I spent Tuesday with a firm that builds garden machines for one of the large brands. They need a four-wheel-drive robotic lawn mower for big, hilly gardens whose owners won't lay a boundary wire. They expect 50,000 a year. The brand reopens the price every year and asks for about 3 % off, so they want to start at €700 ex works, with room to go down.

What it must do:
- Cut at least 350 mm wide, at any height from 30 to 60 mm, set from the phone.
- Mow for 3.1 hours on a charge, at a mean draw of 82 W from a 21.6 V battery.
- Climb 70 % slopes, cross 40 mm steps both ways, and travel at 0.8 m/s or more.
- Turn on the spot without tearing the turf.
- Notice when it touches something. When it is lifted, or someone hits stop, the cutters must stand still within 2 s. IEC 60335-2-107 applies.
- Withstand hosing down: IP56.

One person lifts it into a car, so 21 kg at most. It parks in their existing shelter, which takes a machine 750 mm long, 600 wide and 320 high.

The charging dock is already tooled. The mower backs onto it. Its two sprung contacts are 28 mm apart and 134 mm above the ground, and give 25.5 V at 7 A. An infrared beacon on its centre line guides the mower in.

On our side, we have assembly lines, presses, laser cutting, welding, tube bending, machining, injection moulding and powder coating. Regular suppliers cover castings, forgings, extrusions, sintered parts, rubber, springs, gears, thermoforming, motors, batteries, harnesses and loaded boards.

The designer's answer:

**What the garden asks of the wheels**

At the limits, 21 kg on a 70 % slope (35°) pulls back with 21 × 9.81 × sin 35° = 118 N. On wheels of 85 mm radius that is 10 N m, or 2.5 N m each. The build comes out at 18.6 kg, so I check the drive at 80 %: 114 N, 2.42 N m each.

The radius comes from the 40 mm step, whose edge then meets the wheel 45 mm below the axle. A 60 mm wheel would meet it only 20 mm below and push almost straight against it.

For landings I take half the weight on one wheel at 3 g: 0.5 × 18.6 × 9.81 × 3 = 274 N.

**Two small discs instead of one large one**

One disc wide enough for the job, about 400 mm, is also 400 mm long. With the axles 425 mm apart it leaves no room for a guard between the blades and the wheels, and a longer wheelbase eats into the shelter. Two discs with axes 203 mm apart, each sweeping 196 mm, cut 399 mm wide and need half the length. The price is a 7 mm uncut strip between the circles, which overlapping lanes must take.

Each disc carries six swinging blades that can fold back from a stone. A blade weighs about 3 g and pulls with 20 N at 2800 rpm (0.003 kg × 293² × 0.0795 m). It is blanked from 0.7 mm stainless 420, hardened and ground on two edges. Its two holes give four ways to fit it. The disc is moulded in PA6-GF30, and the flanges of its brass inserts lie on top, so that a blade can't draw them out.

**One lift for both cutters**

Raising the whole body on its wheels would move more than half of the mower's weight. I move only the cutters: one die-cast carrier holds both motors and slides 45 mm on two rods. The motors drive the discs directly, and the aluminium carries off their heat. An 8 × 2 lead screw on a stepper locks itself. With motors and discs the carrier weighs about 19 N, and its seals drag about 10 N, against 60 N rated. One lift also keeps both discs at one height.

The rear rod stands in an oblong seat, so the bushes set the distance between the rods and moulding tolerance can't jam them.

**Turning without tearing turf**

Four rubber tyres steered by speed alone would drag the front pair sideways. Steered wheels need another actuator and exposed joints. Castors give up front drive. So the front wheels carry free rollers round their rims: two rows of eight, staggered by half a pitch. Each roller keeps 23.4° of tread after its ends are rounded, and the next begins 22.5° on, so the wheel rolls without a gap. The rear wheels have lugged tyres and hold the line.

**One motor for four wheels**

Shafts or belts from a central motor would cross the cutting space. I put a motor in each hub, the same unit in all four, which serves the price. Direct drive would need ten times the torque of a 50 mm stator with an 8 mm stack. That means about 80 mm of stack, in a drum 86 mm long that also holds the bearings. With a 12:1 planetary reducer, 0.25 × 12 × 0.9 = 2.7 N m; I rate it at 2.5, with 7 at the peak. At 1 m/s the rotor turns at 1350 rpm.

The wheel's middle lies between its two main bearings. The standing axle is stainless, 12 mm in its clamp, and hollow for the motor lead. A landing on an outer front roller bends it with 274 N × 81 mm = 22 N m, about 165 MPa at the clamp's edge. Annealed 303 yields from about 190 MPa, so the notch at the flat's end and fatigue have to be worked out.

**Keeping four wheels on the ground**

A rigid frame on four wheels lifts one of them on rough lawn. A front beam pivoted in the middle would cure that, but wouldn't soften a landing on both wheels. Each front wheel therefore has its own die-cast arm and coil strut. The arm swings 8° up and 3° down, which moves the wheel about 30 mm. The spring has 10.2 N/mm and reaches 160 N at the bump stop.

The arms also tell when the mower is lifted: a Hall switch over a magnet in each opens after 2.4° of droop. Small rubber buffers in the arms' boots are to hold the arms up on steep climbs, so that the cutters don't stop there, yet yield to the wheel's weight in a lift. Their stiffness, in frost too, is still to be settled.

**A tub that is also the frame**

A welded steel frame would still need a sealed box for the electronics. One PP-GF30 moulding does both jobs. In the frame, die-cast aluminium goes only where wheel loads enter: the front subframe, the rear beam, the arms and the clamps. An inner lid on a sponge cord closes the tub, with a membrane vent because the motor cups pump air as they move. Rubber wipers seal the cups. The white ASA shell above sheds water and carries the controls, the camera and the ultrasonic sensors.

At this volume moulding and die casting pay. They ask for even walls, mostly 2.5 to 3.3 mm, and draft along one pull. Holes across the pull in the tub, shell and side guards are drilled in a jig, which spares slides in the tools.

**Energy, senses and leads**

3.1 h at 82 W is 254 Wh. Eighteen 21700 cells, six in series, give 21.6 V × 12 Ah = 259 Wh. The pack lies on the tub's floor in the tail, close to the charging plates. A satellite receiver and a stereo camera replace the wire, and three ultrasonic sensors look ahead and sideways. The front bar slides 4 mm on two springs, from 16 to 23 N, and Hall switches see it move.

Wheel leads run through the axles. Each cutter lead is 5.5 mm thick and rolls with the lift in an upright loop, whose crown bends on about 0.42 of the distance between its legs. With the motor's socket straight to the rear the legs stand 44 mm apart, giving 18 mm. Turned 40° outward they stand 50 mm apart, giving 21 mm, above the 19 mm (3.5 diameters) that a flexing lead needs.

**Building and mending it**

The lift, boards and battery go into the open tub from above. The rear beam, front suspension, bumper and wheels follow. With the leads inside it plugged in, the lid and shell close it. The underside covers, side guards, discs and camera come last, so blades and discs come off from below without opening the tub. Six screws release a wheel.

**Check against the brief**

- Size: met, 678 × 522 × 273 mm over bumper, side guards and camera.
- Mass: met as drawn, 18.6 kg; the changes below may add 2.4 kg at most.
- Cutting width: met, 399 mm less the 7 mm strip. Height: met, 25 to 70 mm; the phone reaches the lift through the radios in the satellite receiver.
- Running time: 259 / 82 = 3.16 h, not shown even with a new pack: the cut-off at a low pack may take the 2 % in hand, and ageing takes more. The pack needs cells of 5 Ah instead of 4, which give 324 Wh. The 82 W is to be tested.
- Slope: met by the drive for short climbs only. The mean torque at 70 % is 2.2 N m of the rated 2.5, which leaves 13 N for the lawn's drag, still to be measured. The two lower wheels may need up to 3.9 N m at 80 % (estimate), so steep climbs last minutes before the windings' thermistors end them. Lasting ones need a stack of 8 × 3.9 / 2.5 = 12.5 mm and a longer hub, whose warming is to be tested. Grip is to be tested, across the slope too: there the front rollers run free, and what the rear tyres can't hold must be mown straight up and down.
- Step: to be tested. With the cutters raised and the arms level, the lowest points, the side guards' ends, clear a 40 mm edge by about 9 mm. Coming down hard, with the arms on their bump stops, the front ends may strike it. So the mower must creep over edges, at a speed to be found in the test, which must also show that the camera sees a drop in time. Grip and landing strength are open too.
- Speed: met, 1.0 m/s.
- Turf: to be tested.
- Touch: met head-on at the front bar, missed at the bumper's ends, which swing sideways in a turn, and at the side guards, the tail and the wheels. Sealed contact strips must cover the bumper's ends, the side guards and the tail beside the charging plates. How their leads enter the tub, and how the tail's strips keep clear of the dock, has to be worked out. What meets a wheel must show in the motors' current, which is to be tested. The bar is a switch and no buffer. The nose may crack in a blind bump above about 0.5 m/s (estimate), so the controller slows the mower to 0.4 m/s as soon as a sensor sees something ahead. What none of them sees is still struck at up to 1 m/s. So the bar needs a buffer behind it, with more than its 4 mm of travel, for 0.5 × 18.6 × 1² = 9.3 J.
- Cutter stop: about 1 s expected, to be tested, as are IEC 60335-2-107 and IP56. It is missed when the tail alone is lifted: the front arms stay loaded, and only the motion sensor can tell. So the rear beam must become a cast frame with two arms, hinged like the front ones and held up by the load, with buffers for steep descents. A Hall switch at each must stop the cutters when the arms drop.
- Dock: met, plates centred 28 mm apart at 134 mm, with an infrared receiver above them on the centre line. Charging at 25.5 V and 7 A is to be tested.
- Price: not costed. The common hub motor, two like drive boards, the tub as frame and the jig-drilled holes serve it.

Two more weak spots: there is no mechanical brake, so a switched-off mower creeps down a slope. Each rotor needs a brake of 3.9 / 12 = 0.33 N m that closes at switch-off and latches both ways, so that it draws nothing while mowing. The hub has no room for it yet and must grow by its length. At the lowest cut the side shields hang 18 mm above the ground. Their screw heads are sunk into them, since standing out they would hang at 15 mm. Unless a test on rough lawn clears them, the lift must stop at the 30 mm asked for, where they hang at 23 mm.

The model that follows has no brakes, longer hubs, rear arms, contact strips, bumper buffer or 5 Ah cells yet. Next:

1. Design and test the brakes, the rear arms with their lift switches, the bumper's buffer, the new contact sensors and the pack of 5 Ah cells; they hold up the release.
2. Settle climbs and step, and run the other tests named above; they hold it up too.
3. Add up the mass again, and cost the mower.

design.py (build123d, millimetres) builds the pieces and their assembly, and ends with product, the parts list, where each made piece names the folder of its shop programs. Its other words: bodies: what moves as one, the first standing still; joins: how the copies of a body hold; joints: a tree, each at 0 in the pose drawn; stops: copies that meet at the end of a range; loops: pins that close a linkage; couples: gears, screws, belts and cables; rolls: how it runs on the floor; springs: their two ends; cables: drawn only; order: each copy with the way it comes from, and how far; show: about six seconds of the product at work; along: threaded on before the wire is fixed; bends: pressed aside as the other moves; yearly: how many are made in a year; spec: the ratings, loads, sizes and flows of such a product; drives: what moves each axis; tools: tool points with their payload. Part 1 of 4:

FILE: design.py
"""Four-wheel-drive robotic lawn mower with two cutting discs. The nose points to -y; the origin lies on the floor midway between the disc axes."""

import functools
import math

from build123d import *


# ---- Axes
WHEEL_R = 85
FRONT_Y, REAR_Y = -207, 218
FRONT_HUB_X, REAR_HUB_X = 113, 116  # inner end of each hub motor's neck
DISC_X = 101.5
CUT_TOP, LIFT_TRAVEL = 70, 45  # cutting height 25 to 70
ARM_PIVOT_X, ARM_BUMP, ARM_DROOP = 18, 8, 3
BUMPER_TRAVEL, STOP_TRAVEL = 4, 3
WHEEL_RATIO, LIFT_LEAD = 12, 2

# ---- Walls, and holes for screws
WALL, SKIN = 3, 2.5
PILOT = {2.9: 2.3, 3.5: 2.8, 4.2: 3.3}  # for thread-forming screws
CLEAR = {2.9: 3.2, 3: 3.4, 3.5: 3.9, 4: 4.5, 4.2: 4.6}
PITCH = {3: 0.5, 4: 0.7, 8: 1}
X, Y, Z = Vector(1, 0, 0), Vector(0, 1, 0), Vector(0, 0, 1)
SIDES = (1, -1)


def tan(degrees):
    return math.tan(math.radians(degrees))


def polar(r, degrees):
    return r * math.cos(math.radians(degrees)), r * math.sin(math.radians(degrees))


def ring_of(r, count, first=0):
    return [polar(r, first + 360 * k / count) for k in range(count)]


def between(a, b, x):
    """The second coordinate of the line through a and b where the first is x."""
    return a[1] + (b[1] - a[1]) * (x - a[0]) / (b[0] - a[0])


def both(half):
    """Points right of x = 0, followed by their mirror images."""
    return [*half, *[(-p[0], *p[1:]) for p in reversed(half)]]


def rect(x0, x1, y0, y1, r=0):
    return [(x0, y0, r), (x1, y0, r), (x1, y1, r), (x0, y1, r)]


def outline(corners, z=0, inset=0):
    """A closed wire at height z through corners (x, y) or (x, y, radius), moved inward by inset."""
    if sum(a[0] * b[1] - b[0] * a[1] for a, b in zip(corners, [*corners[1:], corners[0]])) < 0:
        corners = corners[::-1]
    points, bends, edges = [Vector(c[0], c[1], z) for c in corners], [], []
    for k, p in enumerate(points):
        u, v = (p - points[k - 1]).normalized(), (points[(k + 1) % len(points)] - p).normalized()
        turn, middle = math.atan2(u.cross(v).Z, u.dot(v)), Z.cross(u + v).normalized()
        p += middle * (inset / math.cos(turn / 2))
        if len(corners[k]) > 2 and corners[k][2]:
            r = max(corners[k][2] - math.copysign(1, turn) * inset, 0.4)
            reach = r * abs(math.tan(turn / 2))
            bends.append((p - u * reach, p + middle * math.copysign(r / math.cos(turn / 2) - r, turn), p + v * reach))
        else:
            bends.append((p,))
    for bend, following in zip(bends, [*bends[1:], bends[0]]):
        if len(bend) > 1:
            edges.append(Edge.make_three_point_arc(*bend))
        edges.append(Edge.make_line(bend[-1], following[0]))
    return Wire(edges)


def tiers(corners, *levels):
    """A solid through one outline at several levels (z, inset)."""
    return Solid.make_loft([outline(corners, z, inset) for z, inset in levels], ruled=True)


def prism(corners, z0, z1, draft=0, inset=0):
    """The outline at z0, narrowing toward z1 by the draft in degrees."""
    if not draft:
        return Solid.extrude(Face(outline(corners, z0, inset)), Z * (z1 - z0))
    return tiers(corners, (z0, inset), (z1, inset + abs(z1 - z0) * tan(draft)))


def block(x0, x1, y0, y1, z0, z1, draft=0, r=0):
    return prism(rect(x0, x1, y0, y1, r), z0, z1, draft)


def along_x(corners, x0, x1, draft=0, inset=0):
    """A side view (y, z), drawn out from x0 to x1."""
    return Plane.YZ * prism(corners, x0, x1, draft, inset)


def along_y(corners, y0, y1, draft=0, inset=0):
    """A front view (x, z), drawn out from y0 to y1."""
    return Plane.XZ * prism(corners, -y0, -y1, draft, inset)


def rod(d, at, way, length, draft=0):
    plane = Plane(at, z_dir=way)
    return Solid.make_cone(d / 2, d / 2 - length * tan(draft), length, plane) if draft else Solid.make_cylinder(d / 2, length, plane)


def post(x, y, d, z0, z1, draft=0):
    """Upright and round: d across at z0, narrowing toward z1."""
    return rod(d, (x, y, z0), Z if z1 > z0 else -Z, abs(z1 - z0), draft)


def pilot(screw, at, way, depth):
    """A cored hole for a thread-forming screw."""
    return rod(PILOT[screw] + (depth + 1) * tan(0.55), Vector(at) - way * 0.5, way, depth + 0.5, 0.55)


def lathe(*profile):
    """The half section (r, z) or (r, z, radius), for a revolve about z."""
    return Plane.XZ * Face(outline(list(profile)))


def turned(*profile):
    return Solid.revolve(lathe(*profile), 360, Axis.Z)


def drilled(holes):
    """What a drill and a tap leave of each hole (at, along, d, depth) or (at, along, thread, depth, thread depth)."""
    out = []
    for at, along, d, depth, *tapped in holes:
        core = d - PITCH[d] if tapped else d
        mouth = [(d / 2, -0.5), (d / 2, tapped[0]), (core / 2, tapped[0])] if tapped else [(d / 2, -0.5)]
        out.append(Plane(at, z_dir=along) * turned((0, -0.5), *mouth, (core / 2, depth - 0.3 * core), (0, depth)))
    return out


def around(solid, count, first=0):
    return [Rot(0, 0, first + 360 * k / count) * solid for k in range(count)]


def pair(solid):
    return [solid, solid.mirror(Plane.YZ)]


def cut(solids):
    add(solids, mode=Mode.SUBTRACT)


def keep(solid):
    add(solid, mode=Mode.INTERSECT)


def mirrored(part):
    with BuildPart() as other:
        mirror(part, Plane.YZ)
    return other.part


# ---- Chassis
RIM_Z, CEILING, RIB_Z, TUB_TOP, FENDER_Z = 47, 105, 97, 180, 154
FLOOR = CEILING + WALL
RECESS = both([(64, -144, 20), (231, -71, 24), (223, 91, 10), (63, 139, 20)])
RECESS_DRAFT = 5
FRONT_WEDGE, REAR_WEDGE = both([(50, -122, 14), (110, -168), (110, -240)]), both([(62, 108, 20), (150, 148), (150, 260)])
NOSE, NOSE_TOP, NOSE_Z = both([(38.5, -297, 16), (74, -125)]), 112, 60
NOSE_SIDE = [(-300, 114), (-274, NOSE_Z, 6), (-182, NOSE_Z, 40), (-150, RIM_Z + WALL, 10), (-100, RIM_Z + WALL), (-100, 140), (-300, 140)]
NECK_HALF, NECK_Y, NECK_Z, NECK_WALL = 27, -282, 88, 4.8
TAIL_Z, TAIL_Y, TUB_END = 102, 309, 300
ARCH = both([(227, 60), (227, 98.5), (82, 142.5)])
TAIL = both([(88, 130), (46.2, TUB_END, 14)])
WING = both([(186, 100), (186, 178), (64, 247, 20), (46.2, 291)])
FENDER = [(150, 95), (225.3, 95), (224, 150, 10), (150, 168)]
BULKHEAD = both([(88, -76, 15), (148, -36, 15), (148, 200)])
SEAL = both([(88, -76, 15), (148, -36, 15), (148, 125, 8), (85, 144.5, 10), (46.3, TUB_END + 0.2, 14)])
LID_TOWERS, LID_EARS = both([(98, -83), (159.5, -18), (159.5, 52)]), both([(132, 140), (75, 218)])
LID_ENDS, LID_PEGS = [(0, -83.5), (0, TUB_END + 6)], both([(96, 148.5)])
SHELL_SCREWS = [(100, -113, 150), (197, 78, 170), (111, 157, 207)]  # x, y and the height of the seat
FRAME_SCREWS, NOSE_SCREWS = both([(30, -246), (35, -171)]), [(0, -262, NOSE_Z), (0, -143, RIM_Z + WALL)]
FRAME_FOOT, FRAME_POST, FOOT_SOCKET = NOSE_Z + WALL + 1, 8, 3
TIES, TIE_BOSS, TIE_WEB = [(41, -235), (53, -175)], 9, (10, 5)  # bosses on the nose's walls, before and behind each arm's notch
TIE_SCREWS = both(TIES)
TAIL_SCREWS = both([(60, 188), (37, 293)])
BEAM_SCREWS = both([(48, REAR_Y - 17), (48, REAR_Y + 17)])
CUP_R, WIPER_R = 33.5, 39
BOSS_TOP = 112
RODS, BRIDGE_SCREWS = [(0, -32), (0, 32)], both([(9, -59), (9, 59)])
ROD_FLOAT = 0.5  # the rear rod finds its own distance from the front one, so far either way
DRIVE_BOARD, DRIVE_AT, DRIVE_Z = (116, 58), both([(85, 76)]), 117
DRIVE_HOLES = both([(54, -25), (54, 25)])
MAIN_BOARD, MAIN_Y, MAIN_Z = (140, 72), 102, 146
MAIN_HOLES, ON_MAIN = both([(65, -8), (21, 31)]), Pos(0, MAIN_Y, MAIN_Z) * Rot(0, 0, 180)
PACK, PACK_Y = (72, 134, 68), 218  # 18 cells 21700
STRAP_YS, STRAP_X, STRAP_Z = (168, 249), 47, 117
STRAP_SCREWS = both([(STRAP_X, y) for y in STRAP_YS])
ARM_HALF, BOOT_X = 14, 56
MOTOR_LEAD, SENSOR_LEAD = 5.5, 3
MOTOR_HOLE, SENSOR_HOLE = 20, 12  # a lead's plug passes, and a split grommet closes the hole
GLAND_Z, FRONT_LEAD_X, BUMPER_LEAD_X, DROP_LEAD_X = 126, 34, 56, 74  # in the tub's front wall
REAR_LEAD, LAMP_LEAD = (63, 162), (BULKHEAD[1][0], 64.5, 160)  # in its floor and its side walls
GUARD_SCREW_YS, GUARD_SCREW_Z, FLANK_ANGLE = (-40, 15, 70), 54, 2.83
FLANK = Pos(238, -71, 0) * Rot(0, 0, FLANK_ANGLE)  # y runs back along the rim's outer edge
FLANK_WAY = Vector(*polar(1, FLANK_ANGLE))
NECK_SCREWS = both([(18, NECK_Z - 5), (18, NECK_Z + 11)])
CONTACTS = both([(14, 134)])
TAIL_WALL = Plane((0, TUB_END + (CONTACTS[0][1] - TAIL_Z) * tan(1.2), CONTACTS[0][1]), x_dir=X, z_dir=(0, 1, -tan(1.2))).location
LAMP_AT, LAMP_EAR, LAMP_SEAT = (211, 136), 15.5, 7.5
DRAIN, DRAINS, DRAIN_SLOPE = 6, both([(25, -133, 55)]), 12  # from the lowest place in the nose into the recess
CHASSIS_HOLES = [
    *[(at, (0, *polar(1, 180 - DRAIN_SLOPE)), DRAIN, 7) for at in DRAINS],
    *[
        ((s * x, -79, GLAND_Z), Y, d, 6 + 0.3 * d)
        for s in SIDES for x, d in ((FRONT_LEAD_X, MOTOR_HOLE), (BUMPER_LEAD_X, SENSOR_HOLE), (DROP_LEAD_X, SENSOR_HOLE))
    ],
    *[((s * (LAMP_LEAD[0] + 2), *LAMP_LEAD[1:]), X * -s, SENSOR_HOLE, 8.5) for s in SIDES],
    *[((x, NECK_Y - 1, z), Y, PILOT[4.2], 18) for x, z in NECK_SCREWS],
    ((0, NECK_Y - 1, NECK_Z + 3), Y, SENSOR_HOLE, 10),
    *[((TAIL_WALL * Pos(x, 0, 1)).position, -Plane(TAIL_WALL).z_dir, CLEAR[4], 9) for x, _ in CONTACTS],
    *[
        (
            (s * (FLANK * Pos(0, y + 71)).position.X, (FLANK * Pos(0, y + 71)).position.Y, GUARD_SCREW_Z),
            (-s * FLANK_WAY.X, -FLANK_WAY.Y, 0), CLEAR[2.9], 11,
        )
        for s in SIDES for y in GUARD_SCREW_YS
    ],
]


@functools.cache
def recess(grown=0):
    """The air under the deck: eight sides, a slope at each end and a rib down the middle."""
    low, top = RIM_Z - 6, CEILING + grown
    hexagon = prism(RECESS, low, top, RECESS_DRAFT, -grown - 6 * tan(RECESS_DRAFT))
    front = tiers(FRONT_WEDGE, (CEILING + 6, grown - 1.3), (low - 1, grown + 14.5))
    rear = tiers(REAR_WEDGE, (CEILING + 6, grown * 1.1 - 3.2), (low - 1, grown * 1.1 + 35))
    rib = along_y([(-37, CEILING + 6), (-17, RIB_Z, 8), (17, RIB_Z, 8), (37, CEILING + 6)], -150, 150, inset=grown)
    return hexagon.cut(front, rear, rib)


def neck_bay(grown=0):
    return prism(rect(-NECK_HALF - 1, NECK_HALF + 1, -330, NECK_Y + 0.3), 55, NOSE_TOP + 5, 0.6, -grown)


def nose_keel(inset=0):
    """The nose's outside, or with an inset the room in it. The bumper's neck sits in a bay at its tip."""
    keel = prism(NOSE, NOSE_TOP + inset, RIM_Z - 2, 1, inset - inset * tan(1)) & along_x(NOSE_SIDE, -90, 90, inset=inset)
    return keel - neck_bay(inset)


def rear_tub(inset=0):
    arch = prism(ARCH, RIM_Z + inset, TUB_TOP + inset, -1.2, inset)
    return arch + prism(TAIL, TAIL_Z + inset, TUB_TOP + inset, -1.2, inset)


def make_chassis(holes=True):
    with BuildPart() as chassis:
        add(prism(RECESS, RIM_Z, FLOOR, RECESS_DRAFT, -WALL))  # deck
        add(prism(RECESS, RIM_Z, RIM_Z + WALL, 0, -7) & block(-250, 250, -160, 90, 0, 99))  # rim
        ends = lambda low, high: along_y(both([(low, 40), (high, 200)]), 80, 330)
        rear = rear_tub() & ends(226.8, 225.2) & along_x([(89.4, 40), (330, 40), (330, 200), (91.1, 200)], -240, 240)
        cheeks = (
            prism(NOSE, RIM_Z + 1, NOSE_TOP, 0.6, -1) & prism(RECESS, RIM_Z, NOSE_TOP + 1, 0, -7)
        ) - block(-55, 55, -170, -100, 0, 200)
        add([nose_keel(), rear, *cheeks.solids(), prism(WING, TUB_TOP - WALL, TUB_TOP)])
        add(pair(prism(FENDER, TUB_TOP, FENDER_Z, 0.8) & block(185.3, 240, 100, 200, TUB_TOP + 1, 140, 0.8)))  # fenders
        cut([(rear_tub(WALL) & ends(221.8, 223.4)) - recess(WALL), nose_keel(WALL) - recess(WALL)])
        cut([
            block(-240, 240, 50, 96, FLOOR, 200),
            *pair(along_y([(189, FENDER_Z + WALL), (240, FENDER_Z + WALL), (240, 190), (188.4, 190)], 90, 200)),
        ])
        cut([block(-90, 90, -130, -100, FLOOR, 130), block(-40, 40, -126, 112, RIB_Z, FLOOR + 1, -1) - recess(WALL)])
        bulkhead = prism(BULKHEAD, TUB_TOP, RIM_Z + 2, -0.55, -1.2) - prism(BULKHEAD, TUB_TOP, RIM_Z + 2, 0.55, 1.2)
        add(bulkhead & (prism(ARCH, RIM_Z + 1, TUB_TOP, -1.2, 1) + block(-170, 170, -90, 70, RIB_Z + 1, TUB_TOP)))  # wall of the sealed tub
        towers = [(s * x, y, z, TUB_TOP - 1 if z > TUB_TOP else CEILING + 1) for x, y, z in SHELL_SCREWS for s in SIDES]
        add([
            *[post(x, y, 14, z, foot, -1) for x, y, z, foot in towers],
            *[post(x, y, 9, TUB_TOP, CEILING + 1, -1.5) for x, y in LID_TOWERS],
            *[post(x, y, 9, TUB_TOP - 1, TUB_TOP - 14, 1) for x, y in LID_EARS],
            *[post(x, y, 4, TUB_TOP - 1, TUB_TOP + 7, 3) for x, y in LID_PEGS],  # pegs that lead the lid onto its seat
            *[post(x, y, 13.6, BOSS_TOP, RIB_Z + 1, -1) for x, y in RODS],
            *[post(x, y, 7.5, BOSS_TOP, RIB_Z + 1, -1) for x, y in BRIDGE_SCREWS],
            *[post(x + u, y + v, 6.5, DRIVE_Z, RIB_Z + 1, -1) for x, y in DRIVE_AT for u, v in DRIVE_HOLES],
            *[post(x, MAIN_Y - y, 6.2, MAIN_Z, RIB_Z + 1, -0.6) for x, y in MAIN_HOLES],
            *[block(x - 0.8, x + 0.8, MAIN_Y + 33.6, MAIN_Y + 38.6, MAIN_Z, RIM_Z + 1.5, -0.55) for x in (-38, 0, 38)],  # under the power plugs
            post(*LID_ENDS[0], 6.1, TUB_TOP, RIB_Z + 1, -0.55),
            block(-3.3, 3.3, TUB_END, LID_ENDS[1][1] + 3.3, TUB_TOP, TUB_TOP - 13, 1, 1.5),
            *pair(post(LAMP_AT[0], LAMP_AT[1] - LAMP_EAR, 6.2, FENDER_Z + WALL + LAMP_SEAT, FENDER_Z + 1, -1)),
            *[post(x, y, 7.5, STRAP_Z, TAIL_Z + 1, -1) for x, y in STRAP_SCREWS],
            *[post(x, y, 8.5, TAIL_Z + 16, TAIL_Z + 1, -1) for x, y in TAIL_SCREWS + BEAM_SCREWS],
            *[post(x, y, 7.5, z + 13, z + 1, -1) for x, y, z in NOSE_SCREWS],
            *[post(x, y, 13, FRAME_FOOT + FOOT_SOCKET, RIM_Z, -1) & nose_keel(1) for x, y in FRAME_SCREWS],
            *[post(x, y, TIE_BOSS, NOSE_TOP, RIM_Z, -1) & nose_keel(1) for x, y in TIE_SCREWS],
            *[
                web for x, y in TIES
                for web in pair(block(x, x + TIE_WEB[0], y - TIE_WEB[1] / 2, y + TIE_WEB[1] / 2, NOSE_TOP, RIM_Z, -0.6) & nose_keel(1))
            ],
            # for the bumper's neck
            *[block(x - 4.2, x + 4.2, NECK_Y + 1, NECK_Y + 19, NOSE_Z, NECK_Z + 16, 0.6) & nose_keel(1) for x, _ in NECK_SCREWS[::2]],
            *pair(Pos(*LAMP_AT) * (  # lamp pockets
                block(-7.2, 7.2, -11.2, 11.2, FENDER_Z + 1, FENDER_Z + 6, 1, 2) - block(-5.2, 5.2, -9.2, 9.2, FENDER_Z, FENDER_Z + 7)
            )),
            *pair(block(PACK[0] / 2 + 0.3, PACK[0] / 2 + 2.5, 180, 268, TAIL_Z + 1, TAIL_Z + 12, 1)),  # ribs round the battery
            *[
                block(-25, 25, y - 1.1, y + 1.1, TAIL_Z + 1, TAIL_Z + 12, 1)
                for y in (PACK_Y - PACK[1] / 2 - 1.4, PACK_Y + PACK[1] / 2 + 1.4)
            ],
            *pair(block(118, 120.4, 140, 190, TUB_TOP - 1, TUB_TOP - 7, 2)),  # ribs under the wings
        ])
        cut(recess())
        # pads for the side guards
        pad = [(-7.94, RIM_Z + 0.5), (-0.04, RIM_Z + 0.5), (-0.15, GUARD_SCREW_Z + 4.5), (-8.05, GUARD_SCREW_Z + 4.5)]
        add([p for y in GUARD_SCREW_YS for p in pair(FLANK * along_y(pad, y + 67.8, y + 74.2))])
        cut([
            *[post(x, y, 9, z - WALL, foot - 3, -1) for x, y, z, foot in towers],  # wells of the shell's screws
            *[post(x, y, CLEAR[4.2], z - 4, z + 1) for x, y, z, _ in towers],
            *[post(x, y, 4.2, TUB_TOP - 16, CEILING - 1, -1.5) for x, y in LID_TOWERS],
            *[pilot(3.5, (x, y, TUB_TOP), -Z, 12) for x, y in LID_TOWERS + LID_EARS],
            *[post(s * DISC_X, 0, 2 * WIPER_R - 4, CEILING - 1, FLOOR + 1) for s in SIDES],
            *[post(s * 115, 110, 9, CEILING - 1, CEILING + 0.8) for s in SIDES],  # dimples in the deck
            post(*RODS[0], 7.93, BOSS_TOP - 12, BOSS_TOP + 1),
            Pos(*RODS[1]) * block(-4.02, 4.02, -4 - ROD_FLOAT, 4 + ROD_FLOAT, BOSS_TOP - 12, BOSS_TOP + 1, -0.5, 3.5),
            *[pilot(3.5, (x, y, BOSS_TOP), -Z, 12) for x, y in BRIDGE_SCREWS],
            *[pilot(2.9, (x + u, y + v, DRIVE_Z), -Z, 9) for x, y in DRIVE_AT for u, v in DRIVE_HOLES],
            *[pilot(2.9, (x, MAIN_Y - y, MAIN_Z), -Z, 10) for x, y in MAIN_HOLES],
            *[pilot(2.9, (x, y, TUB_TOP), -Z, 11) for x, y in LID_ENDS],
            *pair(pilot(2.9, (LAMP_AT[0], LAMP_AT[1] - LAMP_EAR, FENDER_Z + WALL + LAMP_SEAT), -Z, 8)),
            *[pilot(3.5, (x, y, STRAP_Z), -Z, 12.6) for x, y in STRAP_SCREWS],
            *[pilot(4.2, (x, y, TAIL_Z), Z, 14) for x, y in TAIL_SCREWS + BEAM_SCREWS],
            *[post(x, y, MOTOR_HOLE, TAIL_Z - 1, TAIL_Z + 4) for x, y in both([REAR_LEAD])],
            *[pilot(3.5, (x, y, z), Z, 11.6) for x, y, z in NOSE_SCREWS],
            *[post(x, y, CLEAR[4], 50, FRAME_FOOT + 1) for x, y in FRAME_SCREWS],
            *[post(x, y, FRAME_POST + 0.4, FRAME_FOOT, FRAME_FOOT + FOOT_SOCKET + 1, -4) for x, y in FRAME_SCREWS],  # sockets of the subframe
            *[post(x, y, 8, 50, NOSE_Z) for x, y in FRAME_SCREWS if y > -182],
            *[h for x, y in TIE_SCREWS for h in (pilot(4.2, (x, y, NOSE_TOP), -Z, 14), post(x, y, 4.6, NOSE_TOP - 17, 50, -1))],
            prism(NOSE_COVER, RIM_Z - 1, RIM_Z + WALL, 0, -0.5),
            *pair(along_x([(FRONT_Y - 18.7, 69.4), (FRONT_Y + 18.7, 69.4), (FRONT_Y + 19.2, 120), (FRONT_Y - 19.2, 120)], 45, 70)),  # notches for the arms
        ])
        if holes:
            cut(drilled(CHASSIS_HOLES))
    return chassis.part


# ---- Covers under nose and tail
NOSE_COVER = both([(38.5, -271, 16), (64, -148, 6), (49, -136.5, 6)])
TAIL_COVER, TAIL_COVER_Z = both([(83, 144.5), (44, TAIL_Y, 14)]), 54
TAIL_FLUTES = [[(5, 173), (34, 173), (19, 287), (3.5, 287)], [(40, 173), (69, 173), (41, 287), (26, 287)]]
TAIL_SLOTS = [-30 + 7.5 * k for k in range(9)]


def make_nose_cover():
    with BuildPart() as cover:
        add(along_x(NOSE_SIDE, -90, 90, inset=-WALL))
        cut(along_x(NOSE_SIDE, -91, 91, inset=-0.2))
        add([post(x, y, 11.5, z - 1, z) for x, y, z in NOSE_SCREWS])
        keep(prism(NOSE_COVER, 40, NOSE_Z + 1))
        cut([*[post(x, y, 8.4, 40, 70) for x, y in FRAME_SCREWS], *[post(x, y, CLEAR[3.5], 40, 70) for x, y, _ in NOSE_SCREWS],
             *[post(x, y, 8, 40, z - 2) for x, y, z in NOSE_SCREWS]])
    return cover.part


def make_tail_cover():
    """A fluted tray under the battery bay, with drain slots along its rear edge."""
    flutes = [[(s * x, y, 4) for x, y in flute] for flute in TAIL_FLUTES for s in SIDES]
    side = [(140, RIM_Z + 1), (160, TAIL_COVER_Z, 20), (330, TAIL_COVER_Z), (330, 120), (140, 120)]
    with BuildPart() as cover:
        add(prism(TAIL_COVER, TAIL_Z, 40, 1.2) & along_x(side, -99, 99))
        room = prism(TAIL_COVER, TAIL_Z + 1, 41, 1.2, SKIN) & along_x(side, -99, 99, inset=SKIN)
        cut(room.cut(*[tiers(f, (TAIL_COVER_Z + 2, -1.3), (TAIL_COVER_Z + 5, 1.7)) for f in flutes]))
        add([post(x, y, 14, TAIL_Z, TAIL_COVER_Z + 1, -0.7) & prism(TAIL_COVER, TAIL_Z, 40, 1.2, 0.5) for x, y in TAIL_SCREWS])
        cut([tiers(f, (TAIL_COVER_Z - 0.5, -0.5), (TAIL_COVER_Z + 2.5, 2.5)) for f in flutes])
        cut([
            *[post(x, y, 8.8, TAIL_Z - WALL, 50, -0.7) for x, y in TAIL_SCREWS],
            *[post(x, y, CLEAR[4.2], 90, 110) for x, y in TAIL_SCREWS],
            *[block(x - 2.9, x + 2.9, TAIL_Y - 7.5, TAIL_Y - 4.2, 50, 58) for x in TAIL_SLOTS],  # drain slots
            *pair(prism([(38, TAIL_Y - 12), (40.2, TAIL_Y - 12.5), (37.4, TAIL_Y - 6), (34.8, TAIL_Y - 4.8), (34.8, TAIL_Y - 7.8)], 50, 58)),
            *pair(prism([(53.5, 205, 1), (57.5, 205, 1), (52.5, 230, 1), (48.5, 230, 1)], 50, 62, -1)),  # drains along each edge
            *pair(prism([(48.5, 240, 1), (55, 242, 1), (54, 245.5, 1), (47.5, 243.5, 1)], 50, 62, -1)),
            *pair(along_x([(REAR_Y - 17, 72), (REAR_Y + 17, 72), (REAR_Y + 18, 110), (REAR_Y - 18, 110)], 54, 80)),  # notches for the rear beam
        ])
        cut(pair(prism([(57, 186, 1), (70, 192), (70, 200), (60, 193, 1)], 50, TAIL_COVER_Z + 1.2)))  # runouts of the front screw wells
    return cover.part


# ---- Top shell
SKIRT_Z, SHELL_DRAFT, ROOF_WALL = 59, 1.5, 3.3
PLAN = both([(46, -304, 22), (76, -151, 14), (242, -78, 28), (231, 162, 8), (71, 250, 20), (51, 318, 18)])
# y, crown, then (x, z) of the spine's edge, the valley, the shoulder and the crease, and z at ROOF_HALF
ROOF_HALF = 260
ROOF = [(-320, 118, (26, 115), (48, 101), (112, 78), (215, 64), 40), (-280, 141, (29, 137), (54, 124), (116, 92), (216, 73), 46),
        (-240, 164, (33, 160), (61, 148), (120, 104), (218, 82), 53), (-200, 183, (38, 179), (68, 160), (126, 114), (220, 92), 62),
        (-160, 198, (44, 194), (77, 167), (134, 126), (222, 104), 75), (-118, 209, (48, 206), (85, 182), (143, 147), (224, 124), 98),
        (-74, 218, (52, 215), (96, 202), (156, 176), (226, 139), 110), (-28, 225, (56, 223), (110, 214), (168, 193), (225, 149), 108),
        (28, 234, (60, 232), (115, 223), (172, 203), (221, 162), 112), (86, 240, (62, 239), (116, 231), (170, 212), (217, 178), 122),
        (144, 241, (60, 240), (110, 233), (165, 213), (214, 188), 133), (204, 236, (51, 234), (92, 220), (150, 203), (212, 189), 139),
        (268, 226, (43, 224), (72, 208), (140, 195), (212, 185), 140), (332, 214, (38, 212), (60, 197), (135, 188), (212, 180), 140)]
FRAME_TOP = 143
SHELL_EDGE = [
    (-330, 113), (-296, 110), (-262, 98), (-241, 98), (-239.5, FRAME_TOP + 1), (-162, FRAME_TOP + 1), (-159.5, SKIRT_Z), (111, SKIRT_Z),
    (113, 159), (162, 165), (196, 182), (244, 182), (272, 158), (340, 158), (340, 10), (-330, 10),
]
PANEL_EDGE = [(-28, 50), (102, 50), (100.5, 147, 6), (-27, 115, 4)]  # opening for the flank panel
LAMP = rect(211, 224.5, 119, 156)
# origin at the middle of each ultrasonic sensor's seat; z is the way it looks
SONARS = [
    Plane((0, -172, 205), x_dir=X, z_dir=(0, -1, tan(6))),
    *[Plane((s * 130, -38, 216), x_dir=(tan(35), s, 0), z_dir=(s, -tan(35), tan(8))) for s in SIDES],
]
SONAR_D = 15
PAD_FRONT, PAD_REAR, PAD_HALF = (-137, 207), (-27, 226), 43  # the camera's seat: (y, z) of its ends
CAMERA_SCREWS, CAMERA_LEAD = both([(35, -126), (35, -40)]), (0, -98)
RAIN_AT, KEYPAD_AT, STOP_AT, KEY_AT = (0, 32, 232), (0, 78, 236), (0, 138, 227), (0, 286, 213)  # floors of their wells
STOP = both([(20, -37, 6), (38, -8, 6), (22, 38, 6)])
STOP_POSTS = both([(17, -28), (17, 28)])
KEYPAD = both([(40, -16, 5), (50, 14, 5)])
WELLS = [(RAIN_AT, rect(-13, 13, -7, 7, 4)), (KEYPAD_AT, KEYPAD), (STOP_AT, STOP), (KEY_AT, rect(-17, 17, -15, 15, 8))]
WELL_DRAIN, WELL_DRAINS = 4, both([(30, STOP_AT[1] - 8), (11.5, KEY_AT[1] + 9.5)])  # let rain out of the wells of stop and key
DOCK_EYE_Z = 197
DOCK_EYE = Plane((0, PLAN[5][1] - (DOCK_EYE_Z - SKIRT_Z) * tan(SHELL_DRAFT), DOCK_EYE_Z), x_dir=X, z_dir=(0, 1, tan(SHELL_DRAFT)))
JUNCTION, JUNCTION_EAR, JUNCTION_AT = (44, 20, 12), 28, (0, KEYPAD_AT[1], 224)  # the shell's loom hangs under the keypad
SHELL_HOLES = [(p.origin + p.z_dir, -p.z_dir, SONAR_D, 11) for p in (*SONARS, DOCK_EYE)]


@functools.cache
def roof():
    sections = []
    for y, crown, *points, outer in ROOF:
        right, left = ([Vector(s * x, y, z) for x, z in [*points, (ROOF_HALF, outer), (ROOF_HALF, 20)]] for s in SIDES)
        sections.append(Wire([
            Edge.make_three_point_arc(left[0], (0, y, crown), right[0]), Edge.make_spline(right[:4]), Edge.make_line(*right[3:5]),
            Edge.make_line(*right[4:]), Edge.make_line(right[5], left[5]), Edge.make_line(left[5], left[4]),
            Edge.make_line(left[4], left[3]), Edge.make_spline(left[3::-1]),
        ]))
    return Solid.make_loft(sections)


def sonar_pod(plane, depth, inset=0):
    """The swelling that carries a sensor; it sinks into the roof behind."""
    face = [(-52, -26), (52, -26), (0, 20.5, 27)]
    hood = Solid.make_loft([outline(face, 1, inset), Pos(0, -depth * 0.08) * outline(face, inset - depth, inset)], ruled=True)
    cheeks = along_y(both([(15, 0, 14), (60, -30), (60, -depth - 5)]), -40, 20, inset=inset)
    return plane * (hood & cheeks)


def camera_pad(z0, z1, inset=0):
    """What lies between two planes parallel to the camera's seat, within its outline."""
    side = [(y, between(PAD_FRONT, PAD_REAR, y) + z) for y, z in ((-150, z0), (-10, z0), (-10, z1), (-150, z1))]
    return along_x(side, -60, 60) & prism(rect(-PAD_HALF, PAD_HALF, PAD_FRONT[0], PAD_REAR[0], 7), 180, 250, 0, inset)


def shell_form(drop=0, inset=0):
    form = (Pos(0, 0, -drop) * roof()) & prism(PLAN, SKIRT_Z - 10, 260, SHELL_DRAFT, inset - 10 * tan(SHELL_DRAFT))
    return form.fuse(*[sonar_pod(p, depth, inset) for p, depth in zip(SONARS, (42, 100, 100))], camera_pad(-14, -drop, inset - 1))


def make_top_shell(holes=True):
    with BuildPart() as shell:
        add(shell_form())
        room = shell_form(ROOF_WALL, SKIN).cut(
            *[Pos(x, y) * prism(well, z - SKIN, 250, -2, -SKIN - 0.3) for (x, y, z), well in WELLS],
            *[post(s * x, y, 8.5, z, 240, -0.7) - pilot(4.2, (s * x, y, z), Z, 32) for x, y, z in SHELL_SCREWS for s in SIDES],
            *[post(x, y, 7.5, between(PAD_FRONT, PAD_REAR, y) - 14, 240, -1) for x, y in CAMERA_SCREWS],
        )
        cut(room)
        add(pair(post(JUNCTION_EAR, JUNCTION_AT[1], 6.2, JUNCTION_AT[2], KEYPAD_AT[2] - 1, -1)))
        cut(along_x(SHELL_EDGE, -270, 270))  # wheel arches and skirt
        cut([camera_pad(0, 12, -1.5), *[Pos(x, y) * prism(well, z, 250, -2, -0.3) for (x, y, z), well in WELLS],
             *pair(along_x(PANEL_EDGE, 225, 250)), *pair(prism(LAMP, 160, 200, 0.6))])
        cut([
            *[pilot(3.5, (x, y, between(PAD_FRONT, PAD_REAR, y) + 1), -Z, 13) for x, y in CAMERA_SCREWS],
            *pair(pilot(2.9, (JUNCTION_EAR, *JUNCTION_AT[1:]), Z, 10)),
            post(*CAMERA_LEAD, 22, 200, 230),
            post(*STOP_AT[:2], 16.2, 215, 230),
            *[post(x, STOP_AT[1] + y, 7, 215, 230) for x, y in STOP_POSTS],
            post(*KEY_AT[:2], 16.2, 205, 220),
            *[post(x, y, WELL_DRAIN, 205, 230) for x, y in WELL_DRAINS],
            post(*RAIN_AT[:2], 6, 225, 240),
            post(*KEYPAD_AT[:2], 6, 225, 240),
        ])
        if holes:
            cut(drilled(SHELL_HOLES))
    return shell.part


# ---- Hub motor
AXLE_D, AXLE_END, AXLE_FLAT, AXLE_BORE, AXLE_SLOT, SLOT_W = 12, -34, 5, 7, (22.5, 37.5), 6
SEAL_Z, NECK_BEARING_Z, CUP_Z, COLLAR_Z, TIP_Z = 3, 10, 19, 29, 39
STATOR_Z, STATOR_D, STACK, ROTOR_BORE = 44, 50, 8, 26
REDUCER_Z, CUP_END, NOSE_BEARING_Z, DRUM_END = 57, 62, 79, 86
WHEEL_SEAT, WHEEL_FACE, CAP_WALL = 30, 92, 2.6  # the wheel is clamped between the first two
DRUM_R, DRUM_MOUTH, LOBE_R, LOBE_W, DRUM_DRAFT = 33, 61, 35.2, 8, 0.6
WHEEL_LOBES, COVER_LOBES, ALL_LOBES = range(0, 360, 60), range(30, 360, 120), range(0, 360, 30)
WHEEL_SCREWS, COVER_SCREWS = ([polar(LOBE_R, a) for a in lobes] for lobes in (WHEEL_LOBES, COVER_LOBES))
COVER_EAR, SPACER_D = DRUM_END + 2.8, 7.2  # the seat of the cover's own screws, and its spacers under the wheel's
DRUM_HOLES = [*[((x, y, DRUM_END), -Z, 4, 15, 11) for x, y in WHEEL_SCREWS], *[((x, y, DRUM_END), -Z, 3, 12, 9) for x, y in COVER_SCREWS]]
SPIGOT_Z, RING_GROOVE = 80, (58.6, 81.8, 83.8)
ROTOR_FLAT, ROTOR_END = (3.3, 63.6), 69
OUTPUT_HEX, HEX_PLAY, HEX_PILOT, OUTPUT_END = 12, 0.04, 12.3, 95  # 7 N m bears with 36 MPa on the six flats
SOCKET_END = OUTPUT_END + 1.2  # room for the broach's chips
# Each bearing's turning ring is pressed and its standing ring slides; a wave washer takes up 0.3 either way in each pair's stack.
ROTOR_SEAT, NECK_SEAT, COVER_SEAT = 18.99, 31.99, 36.99  # M7 for the outer rings of bearings 6800, 6002 and 6805
TIP_D, NECK_D, NOSE_D, INPUT_SEAT = 9.99, 14.99, 24.99, 16.01  # g6 for their inner rings, and G7 for the outer ring of the 688
WAVE, LEAD_IN = 0.8, 0.5  # a wave washer as fitted, and the chamfer of each seat


def make_axle():
    """Hollow for the motor's lead, which leaves through the slot; the flat takes the torque in the clamp."""
    bore, neck, tip = AXLE_BORE / 2, NECK_D / 2, TIP_D / 2
    with BuildPart() as axle:
        revolve(lathe(
            (bore, AXLE_END), (5.5, AXLE_END), (AXLE_D / 2, AXLE_END + 0.5), (AXLE_D / 2, -1), (6.5, -1), (neck, 1.5), (neck, CUP_Z),
            (8, CUP_Z + 0.5), (8, COLLAR_Z), (9.5, COLLAR_Z), (9.5, COLLAR_Z + 2), (6.4, COLLAR_Z + 2), (6.4, TIP_Z), (tip, TIP_Z),
            (tip, TIP_Z + 4.6), (4.6, TIP_Z + 5), (0, TIP_Z + 5), (0, 33.8), (bore, 33.8 - 0.6 * bore),
        ), Axis.Z)
        cut(block(AXLE_FLAT, 9, -9, 9, AXLE_END - 1, -1))  # flat
        with BuildSketch(Plane.YZ.offset(1)):
            with Locations((0, sum(AXLE_SLOT) / 2)):
                SlotOverall(AXLE_SLOT[1] - AXLE_SLOT[0], SLOT_W, rotation=90)
        extrude(amount=10, mode=Mode.SUBTRACT)
    return axle.part


def make_stator_cup(stock=0):
    """The rim, the stator's seat and the collar's seat are turned to length from the back face."""
    bore, seat, rim, collar = STATOR_D / 2 + 0.02, 7.98, CUP_END + stock, COLLAR_Z + stock
    mouth = [(bore - stock * 0.6, rim)] if stock else [(bore + LEAD_IN, rim), (bore, rim - LEAD_IN)]
    eye = [(seat - stock * 0.6, collar)] if stock else [(seat + LEAD_IN, collar), (seat, collar - LEAD_IN)]
    with BuildPart() as cup:
        revolve(lathe(
            (seat - stock * 1.6, CUP_Z), (10, CUP_Z), (12, CUP_Z + 1.5), (12.5, 25.5, 1.5), (27.4, 29.5, 2), (28, rim), *mouth,
            (bore - stock * 1.6, STATOR_Z + stock), (23.9, STATOR_Z + stock), (23.5, 32, 1.5), (14.5, COLLAR_Z + 0.5),
            (11, COLLAR_Z + 0.5), *([] if stock else [(11, collar)]), *eye,
        ), Axis.Z)
        cut(around(prism(rect(-4, 4, 22, 30), REDUCER_Z, CUP_END + 1, -2), 2))  # keyways for the reducer
    return cup.part


def make_rotor_shaft():
    seat = ROTOR_BORE / 2 - 0.015
    with BuildPart() as shaft:
        revolve(lathe(
            (ROTOR_SEAT / 2 + LEAD_IN, TIP_Z), (seat - 0.5, TIP_Z), (seat, TIP_Z + 0.5), (seat, 54), (14, 54), (14, 55.5), (5.2, 55.5),
            (5.2, REDUCER_Z), (4, REDUCER_Z), (4, ROTOR_END - 0.5), (3.5, ROTOR_END), (0, ROTOR_END), (0, 50), (8, 50), (8, TIP_Z + 5),
            (ROTOR_SEAT / 2, TIP_Z + 5), (ROTOR_SEAT / 2, TIP_Z + LEAD_IN),
        ), Axis.Z)
        cut(block(ROTOR_FLAT[0], 6, -6, 6, ROTOR_FLAT[1], ROTOR_END + 1))  # flat that drives the sun gear
    return shaft.part


def drum_outline(z0, z1, lobes, play=0, draft=DRUM_DRAFT):
    """The drum with its lobes, which take the screws and drive the wheel: the size that it has at its mouth, at z0."""
    tip = LOBE_R + 3.7
    lobe = prism([(DRUM_R - 2, -LOBE_W / 2), (tip, -LOBE_W / 2, 3.6), (tip, LOBE_W / 2, 3.6), (DRUM_R - 2, LOBE_W / 2)], z0, z1, -draft, -play)
    return post(0, 0, 2 * (DRUM_R + play), z0, z1, -draft).fuse(*[Rot(0, 0, a) * lobe for a in lobes])


def make_hub_drum(stock=0):
    lean = stock * 0.8
    seal_mouth = [(13 - stock + lean / 2, NECK_BEARING_Z + stock)] if stock else [(13, NECK_BEARING_Z - LEAD_IN), (13.3, NECK_BEARING_Z)]
    with BuildPart() as drum:
        add(drum_outline(DRUM_END, WHEEL_SEAT, [*WHEEL_LOBES, *COVER_LOBES]))
        revolve(lathe(
            (0, 0), (17.2, 0, 1), (17.5, 8), (19.3, 8, 0.6), (19.6, 20.5, 1.5), (35.7, 24, 1), (36, WHEEL_SEAT), (0, WHEEL_SEAT),
        ), Axis.Z)
        add(around(
            along_y([(18.5, 13), (19.5, 13), (33, 23.2), (33, 24.5), (18.5, 22)], -1, 1) & prism(rect(17, 36, -1, 1), 25, 12, 1.5), 12, 15,
        ))
        revolve(lathe(
            (0, -1), (8.6, -1), (8.8, SEAL_Z - 0.4 + stock), (13 - stock - lean / 2, SEAL_Z - 0.4 + stock), *seal_mouth,
            (NECK_SEAT / 2 - stock - lean / 2, NECK_BEARING_Z + stock),
            (NECK_SEAT / 2 - stock + lean / 2, 20), (16.6, 21), (16.8, 23.3, 1), (29, 26.6, 1.5), (30.1, SPIGOT_Z - 0.5),
            *(
                [(30.25, DRUM_END + 1)] if stock else [
                    (DRUM_MOUTH / 2, SPIGOT_Z - 0.5), (DRUM_MOUTH / 2, DRUM_END - 1), (DRUM_MOUTH / 2 + 0.8, DRUM_END + 1),
                ]
            ),
            (0, DRUM_END + 1),
        ), Axis.Z, mode=Mode.SUBTRACT)
        if not stock:
            cut(drilled(DRUM_HOLES))
    return drum.part


def hexagon(flats, z0, z1):
    return prism(ring_of(flats / math.sqrt(3), 6), z0, z1)


def make_hub_cover(stock=0):
    """Three screws of its own close the motor. The wheel's screws seat on its six spacers, so that no plastic lies in their grip."""
    spigot, (groove, low, high) = DRUM_MOUTH / 2 - 0.03, RING_GROOVE
    seat = COVER_SEAT / 2
    with BuildPart() as cover:
        add([
            drum_outline(WHEEL_FACE, DRUM_END, WHEEL_LOBES, -0.2, 1.5),
            *[post(x, y, 7.4, DRUM_END, COVER_EAR, 2) for x, y in COVER_SCREWS],
            *[post(x, y, SPACER_D - 0.3, WHEEL_FACE, WHEEL_FACE + CAP_WALL, 1.5) for x, y in WHEEL_SCREWS],
        ])
        ring = [(spigot + stock * 0.6, SPIGOT_Z), (spigot + stock * 1.2, DRUM_END)] if stock else [
            (spigot - 0.5, SPIGOT_Z), (spigot, SPIGOT_Z + 0.5), (spigot, low), (groove / 2, low), (groove / 2, high), (spigot, high),
            (spigot, DRUM_END),
        ]
        revolve(lathe(
            (17, NOSE_BEARING_Z), (21, NOSE_BEARING_Z), (21.4, DRUM_END), (26.6, DRUM_END), (27, SPIGOT_Z), *ring, (spigot, DRUM_END + 1),
            (17, DRUM_END + 1),
        ), Axis.Z)
        revolve(lathe((11, WHEEL_FACE + 1), (11.2, 90, 0.8), (27.5, 90, 0.8), (28, WHEEL_FACE + 1)), Axis.Z, mode=Mode.SUBTRACT)
        add(post(0, 0, 20.6, WHEEL_FACE - 1, 98.5, 2))
        mouth = [(seat - stock * 0.5, 78)] if stock else [(seat + LEAD_IN, 78), (seat + LEAD_IN, NOSE_BEARING_Z), (seat, NOSE_BEARING_Z + LEAD_IN)]
        pilot_r = HEX_PILOT / 2
        socket = [(pilot_r - 0.3, DRUM_END + 0.8), (pilot_r - 0.8, SOCKET_END)] if stock else [
            (pilot_r + 1, DRUM_END + 0.8), (pilot_r, DRUM_END + 1.8), (pilot_r, SOCKET_END),
        ]
        revolve(lathe(
            (0, 78), *mouth, (seat - stock * 1.4, DRUM_END - stock), (16.6, DRUM_END - stock), (16.4, DRUM_END + 0.8), *socket,
            (0, SOCKET_END),
        ), Axis.Z, mode=Mode.SUBTRACT)
        cut([
            *[post(x, y, CLEAR[4], WHEEL_FACE + CAP_WALL, 85, -1) for x, y in WHEEL_SCREWS],
            *[h for x, y in COVER_SCREWS for h in (post(x, y, CLEAR[3], 85, 90), post(x, y, 6.2, COVER_EAR, WHEEL_FACE + 1, -3))],
        ])
        if not stock:
            cut(hexagon(OUTPUT_HEX + HEX_PLAY, DRUM_END, OUTPUT_END + 0.4))  # broached for the reducer's shaft
    return cover.part


def make_stator_stack():
    with BuildPart() as stack:
        revolve(lathe(*rect(17.5, STATOR_D / 2, STATOR_Z, STATOR_Z + STACK)), Axis.Z)
        with Locations((0, 0, STATOR_Z + STACK / 2)), PolarLocations(17.5, 18):
            Box(2.4, 1.2, STACK, mode=Mode.SUBTRACT)
    return stack.part


def make_stator_windings():
    with BuildPart() as windings:
        for z0, z1 in ((STATOR_Z, STATOR_Z - 4), (STATOR_Z + STACK, STATOR_Z + STACK + 4)):
            revolve(lathe((18.8, z0), (23.2, z0), (23.2, z1, 1.2), (18.8, z1, 1.2)), Axis.Z)
    return windings.part


def make_hall_board():
    with BuildPart() as board:
        revolve(lathe(*rect(17.9, 22.8, STATOR_Z - 5.2, STATOR_Z - 4)), Axis.Z)
        add([Rot(0, 0, a) * block(17.7, 18.6, -1.4, 1.4, STATOR_Z - 5, STATOR_Z - 0.2) for a in (168, 180, 192)])
        add(block(18, 22, -5, 5, STATOR_Z - 10.5, STATOR_Z - 5))  # solder terminals of the lead
    return board.part


def make_rotor_ring():
    with BuildPart() as rotor:
        revolve(lathe(*rect(ROTOR_BORE / 2, 16.9, STATOR_Z - 2, STATOR_Z + STACK + 2)), Axis.Z)
        with Locations((0, 0, STATOR_Z + STACK / 2)), PolarLocations(16.9, 20):
            Box(4, 0.5, STACK + 4, mode=Mode.SUBTRACT)
    return rotor.part


# The reducer has three stepped planets: a sun of 12 teeth drives 33 at module 0.6, and 12 roll in a fixed ring of 48 at module 0.75.
# 1 + 33 / 12 x 48 / 12 = 12. Its wheels are drawn at their pitch circles
SUN_D, PLANET_DS, RING_D = 12 * 0.6, (33 * 0.6, 12 * 0.75), 48 * 0.75
STEP_Z, PLANETS_END = 70, 74

def make_reducer_housing():
    face, seat_end = NOSE_BEARING_Z - WAVE, CUP_END + WAVE
    with BuildPart() as housing:
        revolve(lathe(
            (INPUT_SEAT / 2 + LEAD_IN, REDUCER_Z), (24.5, REDUCER_Z), (STATOR_D / 2, REDUCER_Z + 0.5), (STATOR_D / 2, CUP_END), (28, CUP_END),
            (28, face), (NOSE_D / 2, face), (NOSE_D / 2, DRUM_END - LEAD_IN), (NOSE_D / 2 - LEAD_IN, DRUM_END), (7.03, DRUM_END),
            (7.03, 76.3), (24.5, 76.3), (24.5, STEP_Z), (RING_D / 2, STEP_Z), (RING_D / 2, ROTOR_FLAT[1]), (6.4, ROTOR_FLAT[1]),
            (6.4, seat_end), (INPUT_SEAT / 2, seat_end), (INPUT_SEAT / 2, REDUCER_Z + LEAD_IN),
        ), Axis.Z)
        add(around(block(-3.95, 3.95, 24, 27.4, REDUCER_Z + 0.3, CUP_END + 1), 2))
    return housing.part


def make_reducer_input():
    with BuildPart() as sun:
        add([post(0, 0, 12, ROTOR_FLAT[1], STEP_Z), post(0, 0, SUN_D, STEP_Z, PLANETS_END - 0.2)])
        cut(post(0, 0, 8.03, 60, ROTOR_END + 0.2) - block(ROTOR_FLAT[0] + 0.02, 6, -6, 6, 59, 72))
    return sun.part


def make_reducer_output():
    large, small = (d - 0.2 for d in PLANET_DS)
    with BuildPart() as carrier:
        add([
            post(0, 0, 34, PLANETS_END, 76.2), post(0, 0, 14, PLANETS_END, DRUM_END + 0.4),
            hexagon(OUTPUT_HEX, DRUM_END, OUTPUT_END) & turned((0, 80), (7, 80), (7, OUTPUT_END - 1), (6, OUTPUT_END), (0, OUTPUT_END)),
        ])
        for x, y in ring_of((SUN_D + PLANET_DS[0]) / 2, 3):
            add([post(x, y, large, STEP_Z + 0.2, PLANETS_END), post(x, y, small, ROTOR_FLAT[1] + 0.2, PLANETS_END)])
    return carrier.part


BEARINGS = {"6002": (15, 20.4, 32, 9), "6805": (25, 28.8, 37, 7), "6800": (10, 12.9, 19, 5), "688": (8, 10.6, 16, 5)}  # bore, inner ring, outside, width


def make_sleeve(bore, d, length):
    with BuildPart() as sleeve:
        with BuildSketch():
            Circle(d / 2)
            if bore:
                Circle(bore / 2, mode=Mode.SUBTRACT)
        extrude(amount=length)
    return sleeve.part


def raceway(r, width, play=0):
    """The inner ring's groove; the balls that run in it are drawn as one with the outer ring"""
    return [(r + play, 0.3 * width + play), (r + play - 0.5, width / 2), (r + play, 0.7 * width - play)]


def make_inner_ring(size):
    bore, ring, _, width = BEARINGS[size]
    with BuildPart() as inner:
        revolve(lathe((bore / 2, 0), (ring / 2, 0), *raceway(ring / 2, width), (ring / 2, width), (bore / 2, width)), Axis.Z)
    return inner.part


def make_outer_ring(size):
    _, ring, d, width = BEARINGS[size]
    with BuildPart() as outer:
        land = d / 2 - (ring - BEARINGS[size][0]) / 2
        revolve(lathe(
            (ring / 2 + 0.03, 0.3), (land, 0.3), (land, 0), (d / 2, 0), (d / 2, width), (land, width), (land, width - 0.3),
            (ring / 2 + 0.03, width - 0.3), *raceway(ring / 2, width, 0.03)[::-1],
        ), Axis.Z)
    return outer.part


def make_shaft_seal(shaft, d):
    with BuildPart() as seal:
        revolve(lathe(
            (shaft / 2 + 0.8, 0), (d / 2, 0), (d / 2, 7), (d / 2 - 1.5, 7), (d / 2 - 1.5, 1.6), (shaft / 2 + 2, 1.6), (shaft / 2 + 2, 5.6),
            (shaft / 2, 5.2), (shaft / 2, 4.6),
        ), Axis.Z)
    return seal.part


def make_o_ring(bore, cord=1.5):
    with BuildPart() as ring:
        Torus((bore + cord) / 2, cord / 2)
    return ring.part


# ---- Wheels, in the hub motor's frame
ROW_ZS, ROLLERS, ROW_TURN = (42, 80), 8, 11.25
ROLLER_AT, ROLLER_L, ROLLER_GROOVES, CORE_D, PIN_D, PIN_L = 69, 40, 7, 12, 5, 50
ROW_SCREWS = ring_of(45, 4, ROW_TURN)
TYRE_Z, TYRE_R, LUGS = (18.5, 107.5), 79, 11
TYRE_MID = sum(TYRE_Z) / 2
BARREL_R, BARREL_END, CAP_RIM = 62, 98, 99.5
TYRE_STRETCH = 1.3  # on the radius


def make_roller():
    """A ribbed barrel whose outline is an arc of the wheel's circle; z is its axis."""
    half = ROLLER_L / 2
    end = math.sqrt(WHEEL_R ** 2 - half ** 2) - ROLLER_AT
    with BuildPart() as roller:
        with BuildSketch(Plane.XZ) as section:
            with BuildLine():
                Polyline((end, -half), (CORE_D / 2 - 0.2, -half), (CORE_D / 2, 0), (CORE_D / 2 - 0.2, half), (end, half))
                ThreePointArc((end, half), (WHEEL_R - ROLLER_AT, 0), (end, -half))
            make_face()
            fillet(section.vertices().group_by(Axis.X)[-1], 3.5)
        revolve(axis=Axis.Z)
        ties = [block(-1, 1, -20, 20, -half, half), block(-20, 20, -1, 1, -half, half)]
        for k in range(ROLLER_GROOVES):
            z = (k - (ROLLER_GROOVES - 1) / 2) * 4.7
            top = math.sqrt(WHEEL_R ** 2 - z ** 2) - ROLLER_AT
            cut(turned((top - 1.8, z - 0.7), (top + 1, z - 1.1), (top + 1, z + 1.1), (top - 1.8, z + 0.7)).cut(*ties).solids())
    return roller.part


def make_roller_core():
    with BuildPart() as core:
        half = ROLLER_L / 2
        revolve(lathe(
            (PIN_D / 2 - 0.03, 2.5), (PIN_D / 2 - 0.03, -2.5), (PIN_D / 2 + 0.14, -half - 0.7), (4.8, -half - 0.7), (4.8, -half),
            (CORE_D / 2 - 0.2, -half), (CORE_D / 2, 0), (CORE_D / 2 - 0.2, half), (4.8, half), (4.8, half + 0.7),
            (PIN_D / 2 + 0.14, half + 0.7),
        ), Axis.Z)
    return core.part


def carrier_half(depth):
    """Half of a row of eight arms; z = 0 is the plane of the roller pins, which turn in half-round seats."""
    way, half = math.copysign(1, depth), ROLLER_L / 2 + 1
    corner = ROLLER_AT * tan(180 / ROLLERS)
    side = Rot(0, 0, 180 / ROLLERS)
    wedge = prism([(0, 0), polar(100, 0), polar(100, 30)], -20, 20)
    elbow = (side * rod(14, (ROLLER_AT, -half, 0), -Y, corner - half + 4)) & wedge
    with BuildPart() as arm:
        add([elbow, elbow.mirror(Plane.XZ)])
        web = along_y([(47.5, 0), (73, 0), (71, 5.5 * way), (49, 11.5 * way), (47.5, 11.5 * way)], -9, 9)
        add(web & prism([(46, -4), (53, -2), (61, -2), (72, -4), (72, 4), (61, 2), (53, 2), (46, 4)], 0, 12 * way, 2))
        keep(block(0, 100, -30, 30, 0, depth))
        seat = side * rod(PIN_D + 0.25, (ROLLER_AT, 0, 0), -Y, PIN_L / 2 + 0.2)
        cut([seat, seat.mirror(Plane.XZ), block(70, 79, -1.4, 1.4, -way, 4.6 * way, 4, 1)])
    with BuildPart() as carrier:
        revolve(lathe((47, 0), (50, 0), (49.3, depth, 2.5), (30, depth), (30, depth - WALL * way), (46.5, depth - WALL * way, 1)), Axis.Z)
        add([*around(arm.part, ROLLERS, ROW_TURN), *[post(x, y, 6.4 if way > 0 else 9.4, 0, depth - way, -1) for x, y in ROW_SCREWS]])
        cut(drum_outline(depth - 4 * way, depth + way, ALL_LOBES, 0.75 if way < 0 else 0.45, 0))
        if way > 0:
            cut([pilot(2.9, (x, y, 0), Z, 16) for x, y in ROW_SCREWS])
        else:
            cut([s for x, y in ROW_SCREWS for s in (post(x, y, CLEAR[2.9], 1, -4), post(x, y, 5.9, -WALL, depth - 1, -1))])
    return carrier.part


def make_roller_carrier():
    return carrier_half((ROW_ZS[1] - ROW_ZS[0]) / 2)


def make_roller_keeper():
    return carrier_half(WHEEL_SEAT - ROW_ZS[0])


def make_rear_rim():
    z0 = TYRE_Z[0] - WALL
    with BuildPart() as rim:
        revolve(lathe(
            (30, WHEEL_SEAT), (41, WHEEL_SEAT, 2), (52, z0, 3), (71, z0), (71, TYRE_Z[0]), (BARREL_R, TYRE_Z[0]),
            (BARREL_R - 0.8, BARREL_END), (BARREL_R - 3.2, BARREL_END), (BARREL_R - 4, TYRE_Z[0], 1), (53.4, TYRE_Z[0], 1),
            (42.4, WHEEL_SEAT + WALL, 3), (30, WHEEL_SEAT + WALL),
        ), Axis.Z)
        rib = prism(rect(DRUM_R + 1.3, BARREL_R - 1.6, -0.9, 0.9), WHEEL_FACE, TYRE_Z[0] - 1, -0.5) - turned(
            (0, 0), (52.5, 0), (52.5, z0 + 1.5), (41.7, WHEEL_SEAT + 1.5), (0, WHEEL_SEAT + 1.5),
        )
        add([
            *around(rib, 6, 15),
            *[k for s in SIDES for k in around(block(BARREL_R - 3, 67, s * 9.7 - 1.2, s * 9.7 + 1.2, TYRE_Z[0] - 1, 50, 0.7), LUGS)],
        ])
        cut(drum_outline(WHEEL_SEAT - 1, WHEEL_SEAT + WALL + 0.01, ALL_LOBES, 0.75, 0))  # keyed on the drum's lobes
    return rim.part


def make_tyre():
    """Two staggered rows of lugs with fields of grooves between them; channels inside key it to the rim."""
    z0, z1 = TYRE_Z
    ramp = TYRE_MID + 11
    lug = along_y([
        (70, z0 + 1.5), (74, z0 + 1.5), (WHEEL_R - 0.5, z0 + 13, 3), (WHEEL_R, TYRE_MID), (WHEEL_R - 0.1, ramp - 4, 2), (76, ramp + 1.5),
        (70, ramp + 1.5),
    ], -5, 5) & prism([(69, -5), (86, -2.2), (86, 2.2), (69, 5)], 0, 99)
    # a bar crosses each groove; behind it the floor soon rises again, so that the tyre strips from its mould
    tie = [(77.6, z0 + 26.5), (76.7, z0 + 23.5), (77.6, z0 + 23), (77.5, z0 + 20), (76.2, z0 + 19.5)]
    groove = along_y([(74.6, z0 - 1), (82, z0 - 1), (82, z0 + 31), (77.7, z0 + 31), *tie], -1.4, 1.4)
    other = lambda shape: Rot(0, 0, 180 / LUGS) * shape.mirror(Plane.XY.offset(TYRE_MID))
    with BuildPart() as tyre:
        revolve(lathe(
            (BARREL_R - TYRE_STRETCH, z0), (72.5, z0, 2), (TYRE_R - 0.8, z0 + 9, 12), (TYRE_R, TYRE_MID), (TYRE_R - 0.8, z1 - 9, 12),
            (72.5, z1, 3), (64, z1), (64, CAP_RIM - 0.1), (BARREL_R - 0.8 - TYRE_STRETCH, CAP_RIM - 0.1),
        ), Axis.Z)
        add([*around(lug, LUGS), *around(other(lug), LUGS)])
        field = [Rot(0, 0, 180 / LUGS + 4.1 * k) * groove for k in range(-2, 3)]
        cut([g for one in field for g in around(one, LUGS) + around(other(one), LUGS)])
        cut(around(block(55, 68.5, -11, 11, z0 - 1, z1 - 14, 0.5, 2), LUGS))  # channels for the rim's keys
    return tyre.part


def make_wheel_cap():
    """Clamps the wheel on its drum; the ring behind its flange backs the outer end of a rear rim against knocks."""
    z = WHEEL_FACE
    with BuildPart() as cap:
        revolve(lathe(
            (0, z + 7.3), (23.5, z + 7.3, 1), (27, z), (45, z, 2), (54, CAP_RIM, 2), (56.5, CAP_RIM), (56.7, z + 2), (57.8, z + 2),
            (58.2, z + 2.6), (58.3, CAP_RIM), (63.5, CAP_RIM), (63.3, CAP_RIM + 5), (61.8, CAP_RIM + 5), (61.7, CAP_RIM + 2.5),
            (52.8, CAP_RIM + 2.5), (43.8, z + CAP_WALL), (29, z + CAP_WALL, 1), (25.3, z + 9.8, 2), (0, z + 9.8),
        ), Axis.Z)
        with Locations(Plane.XY.offset(z + CAP_WALL)), Locations(*WHEEL_SCREWS):
            Hole(SPACER_D / 2)
    return cap.part


def make_trim_ring():
    z = WHEEL_FACE
    with BuildPart() as ring:
        revolve(lathe(
            (42, z + CAP_WALL), (43.8, z + CAP_WALL), (52.8, CAP_RIM + 2.5), (61.5, CAP_RIM + 2.5), (61.4, CAP_RIM + 4.8), (51.8, CAP_RIM + 4.8, 3),
            (42.1, z + 4.4),
        ), Axis.Z)
    return ring.part


# ---- Axle clamps, front arms and rear beam: x runs outward, z = 0 is the axle's centre
CLAMP_HALF, CLAMP_TOP, CLAMP_PITCH, CLAMP_GAP, CAP_SEAT = 14.5, 9, 9.5, 0.5, -5.5
FRONT_CLAMP, FRONT_CLAMP_XS = (82, FRONT_HUB_X - 1), (92.5, 105.5)
REAR_CLAMP, REAR_CLAMP_XS = (77, REAR_HUB_X - 1), (85, 104)
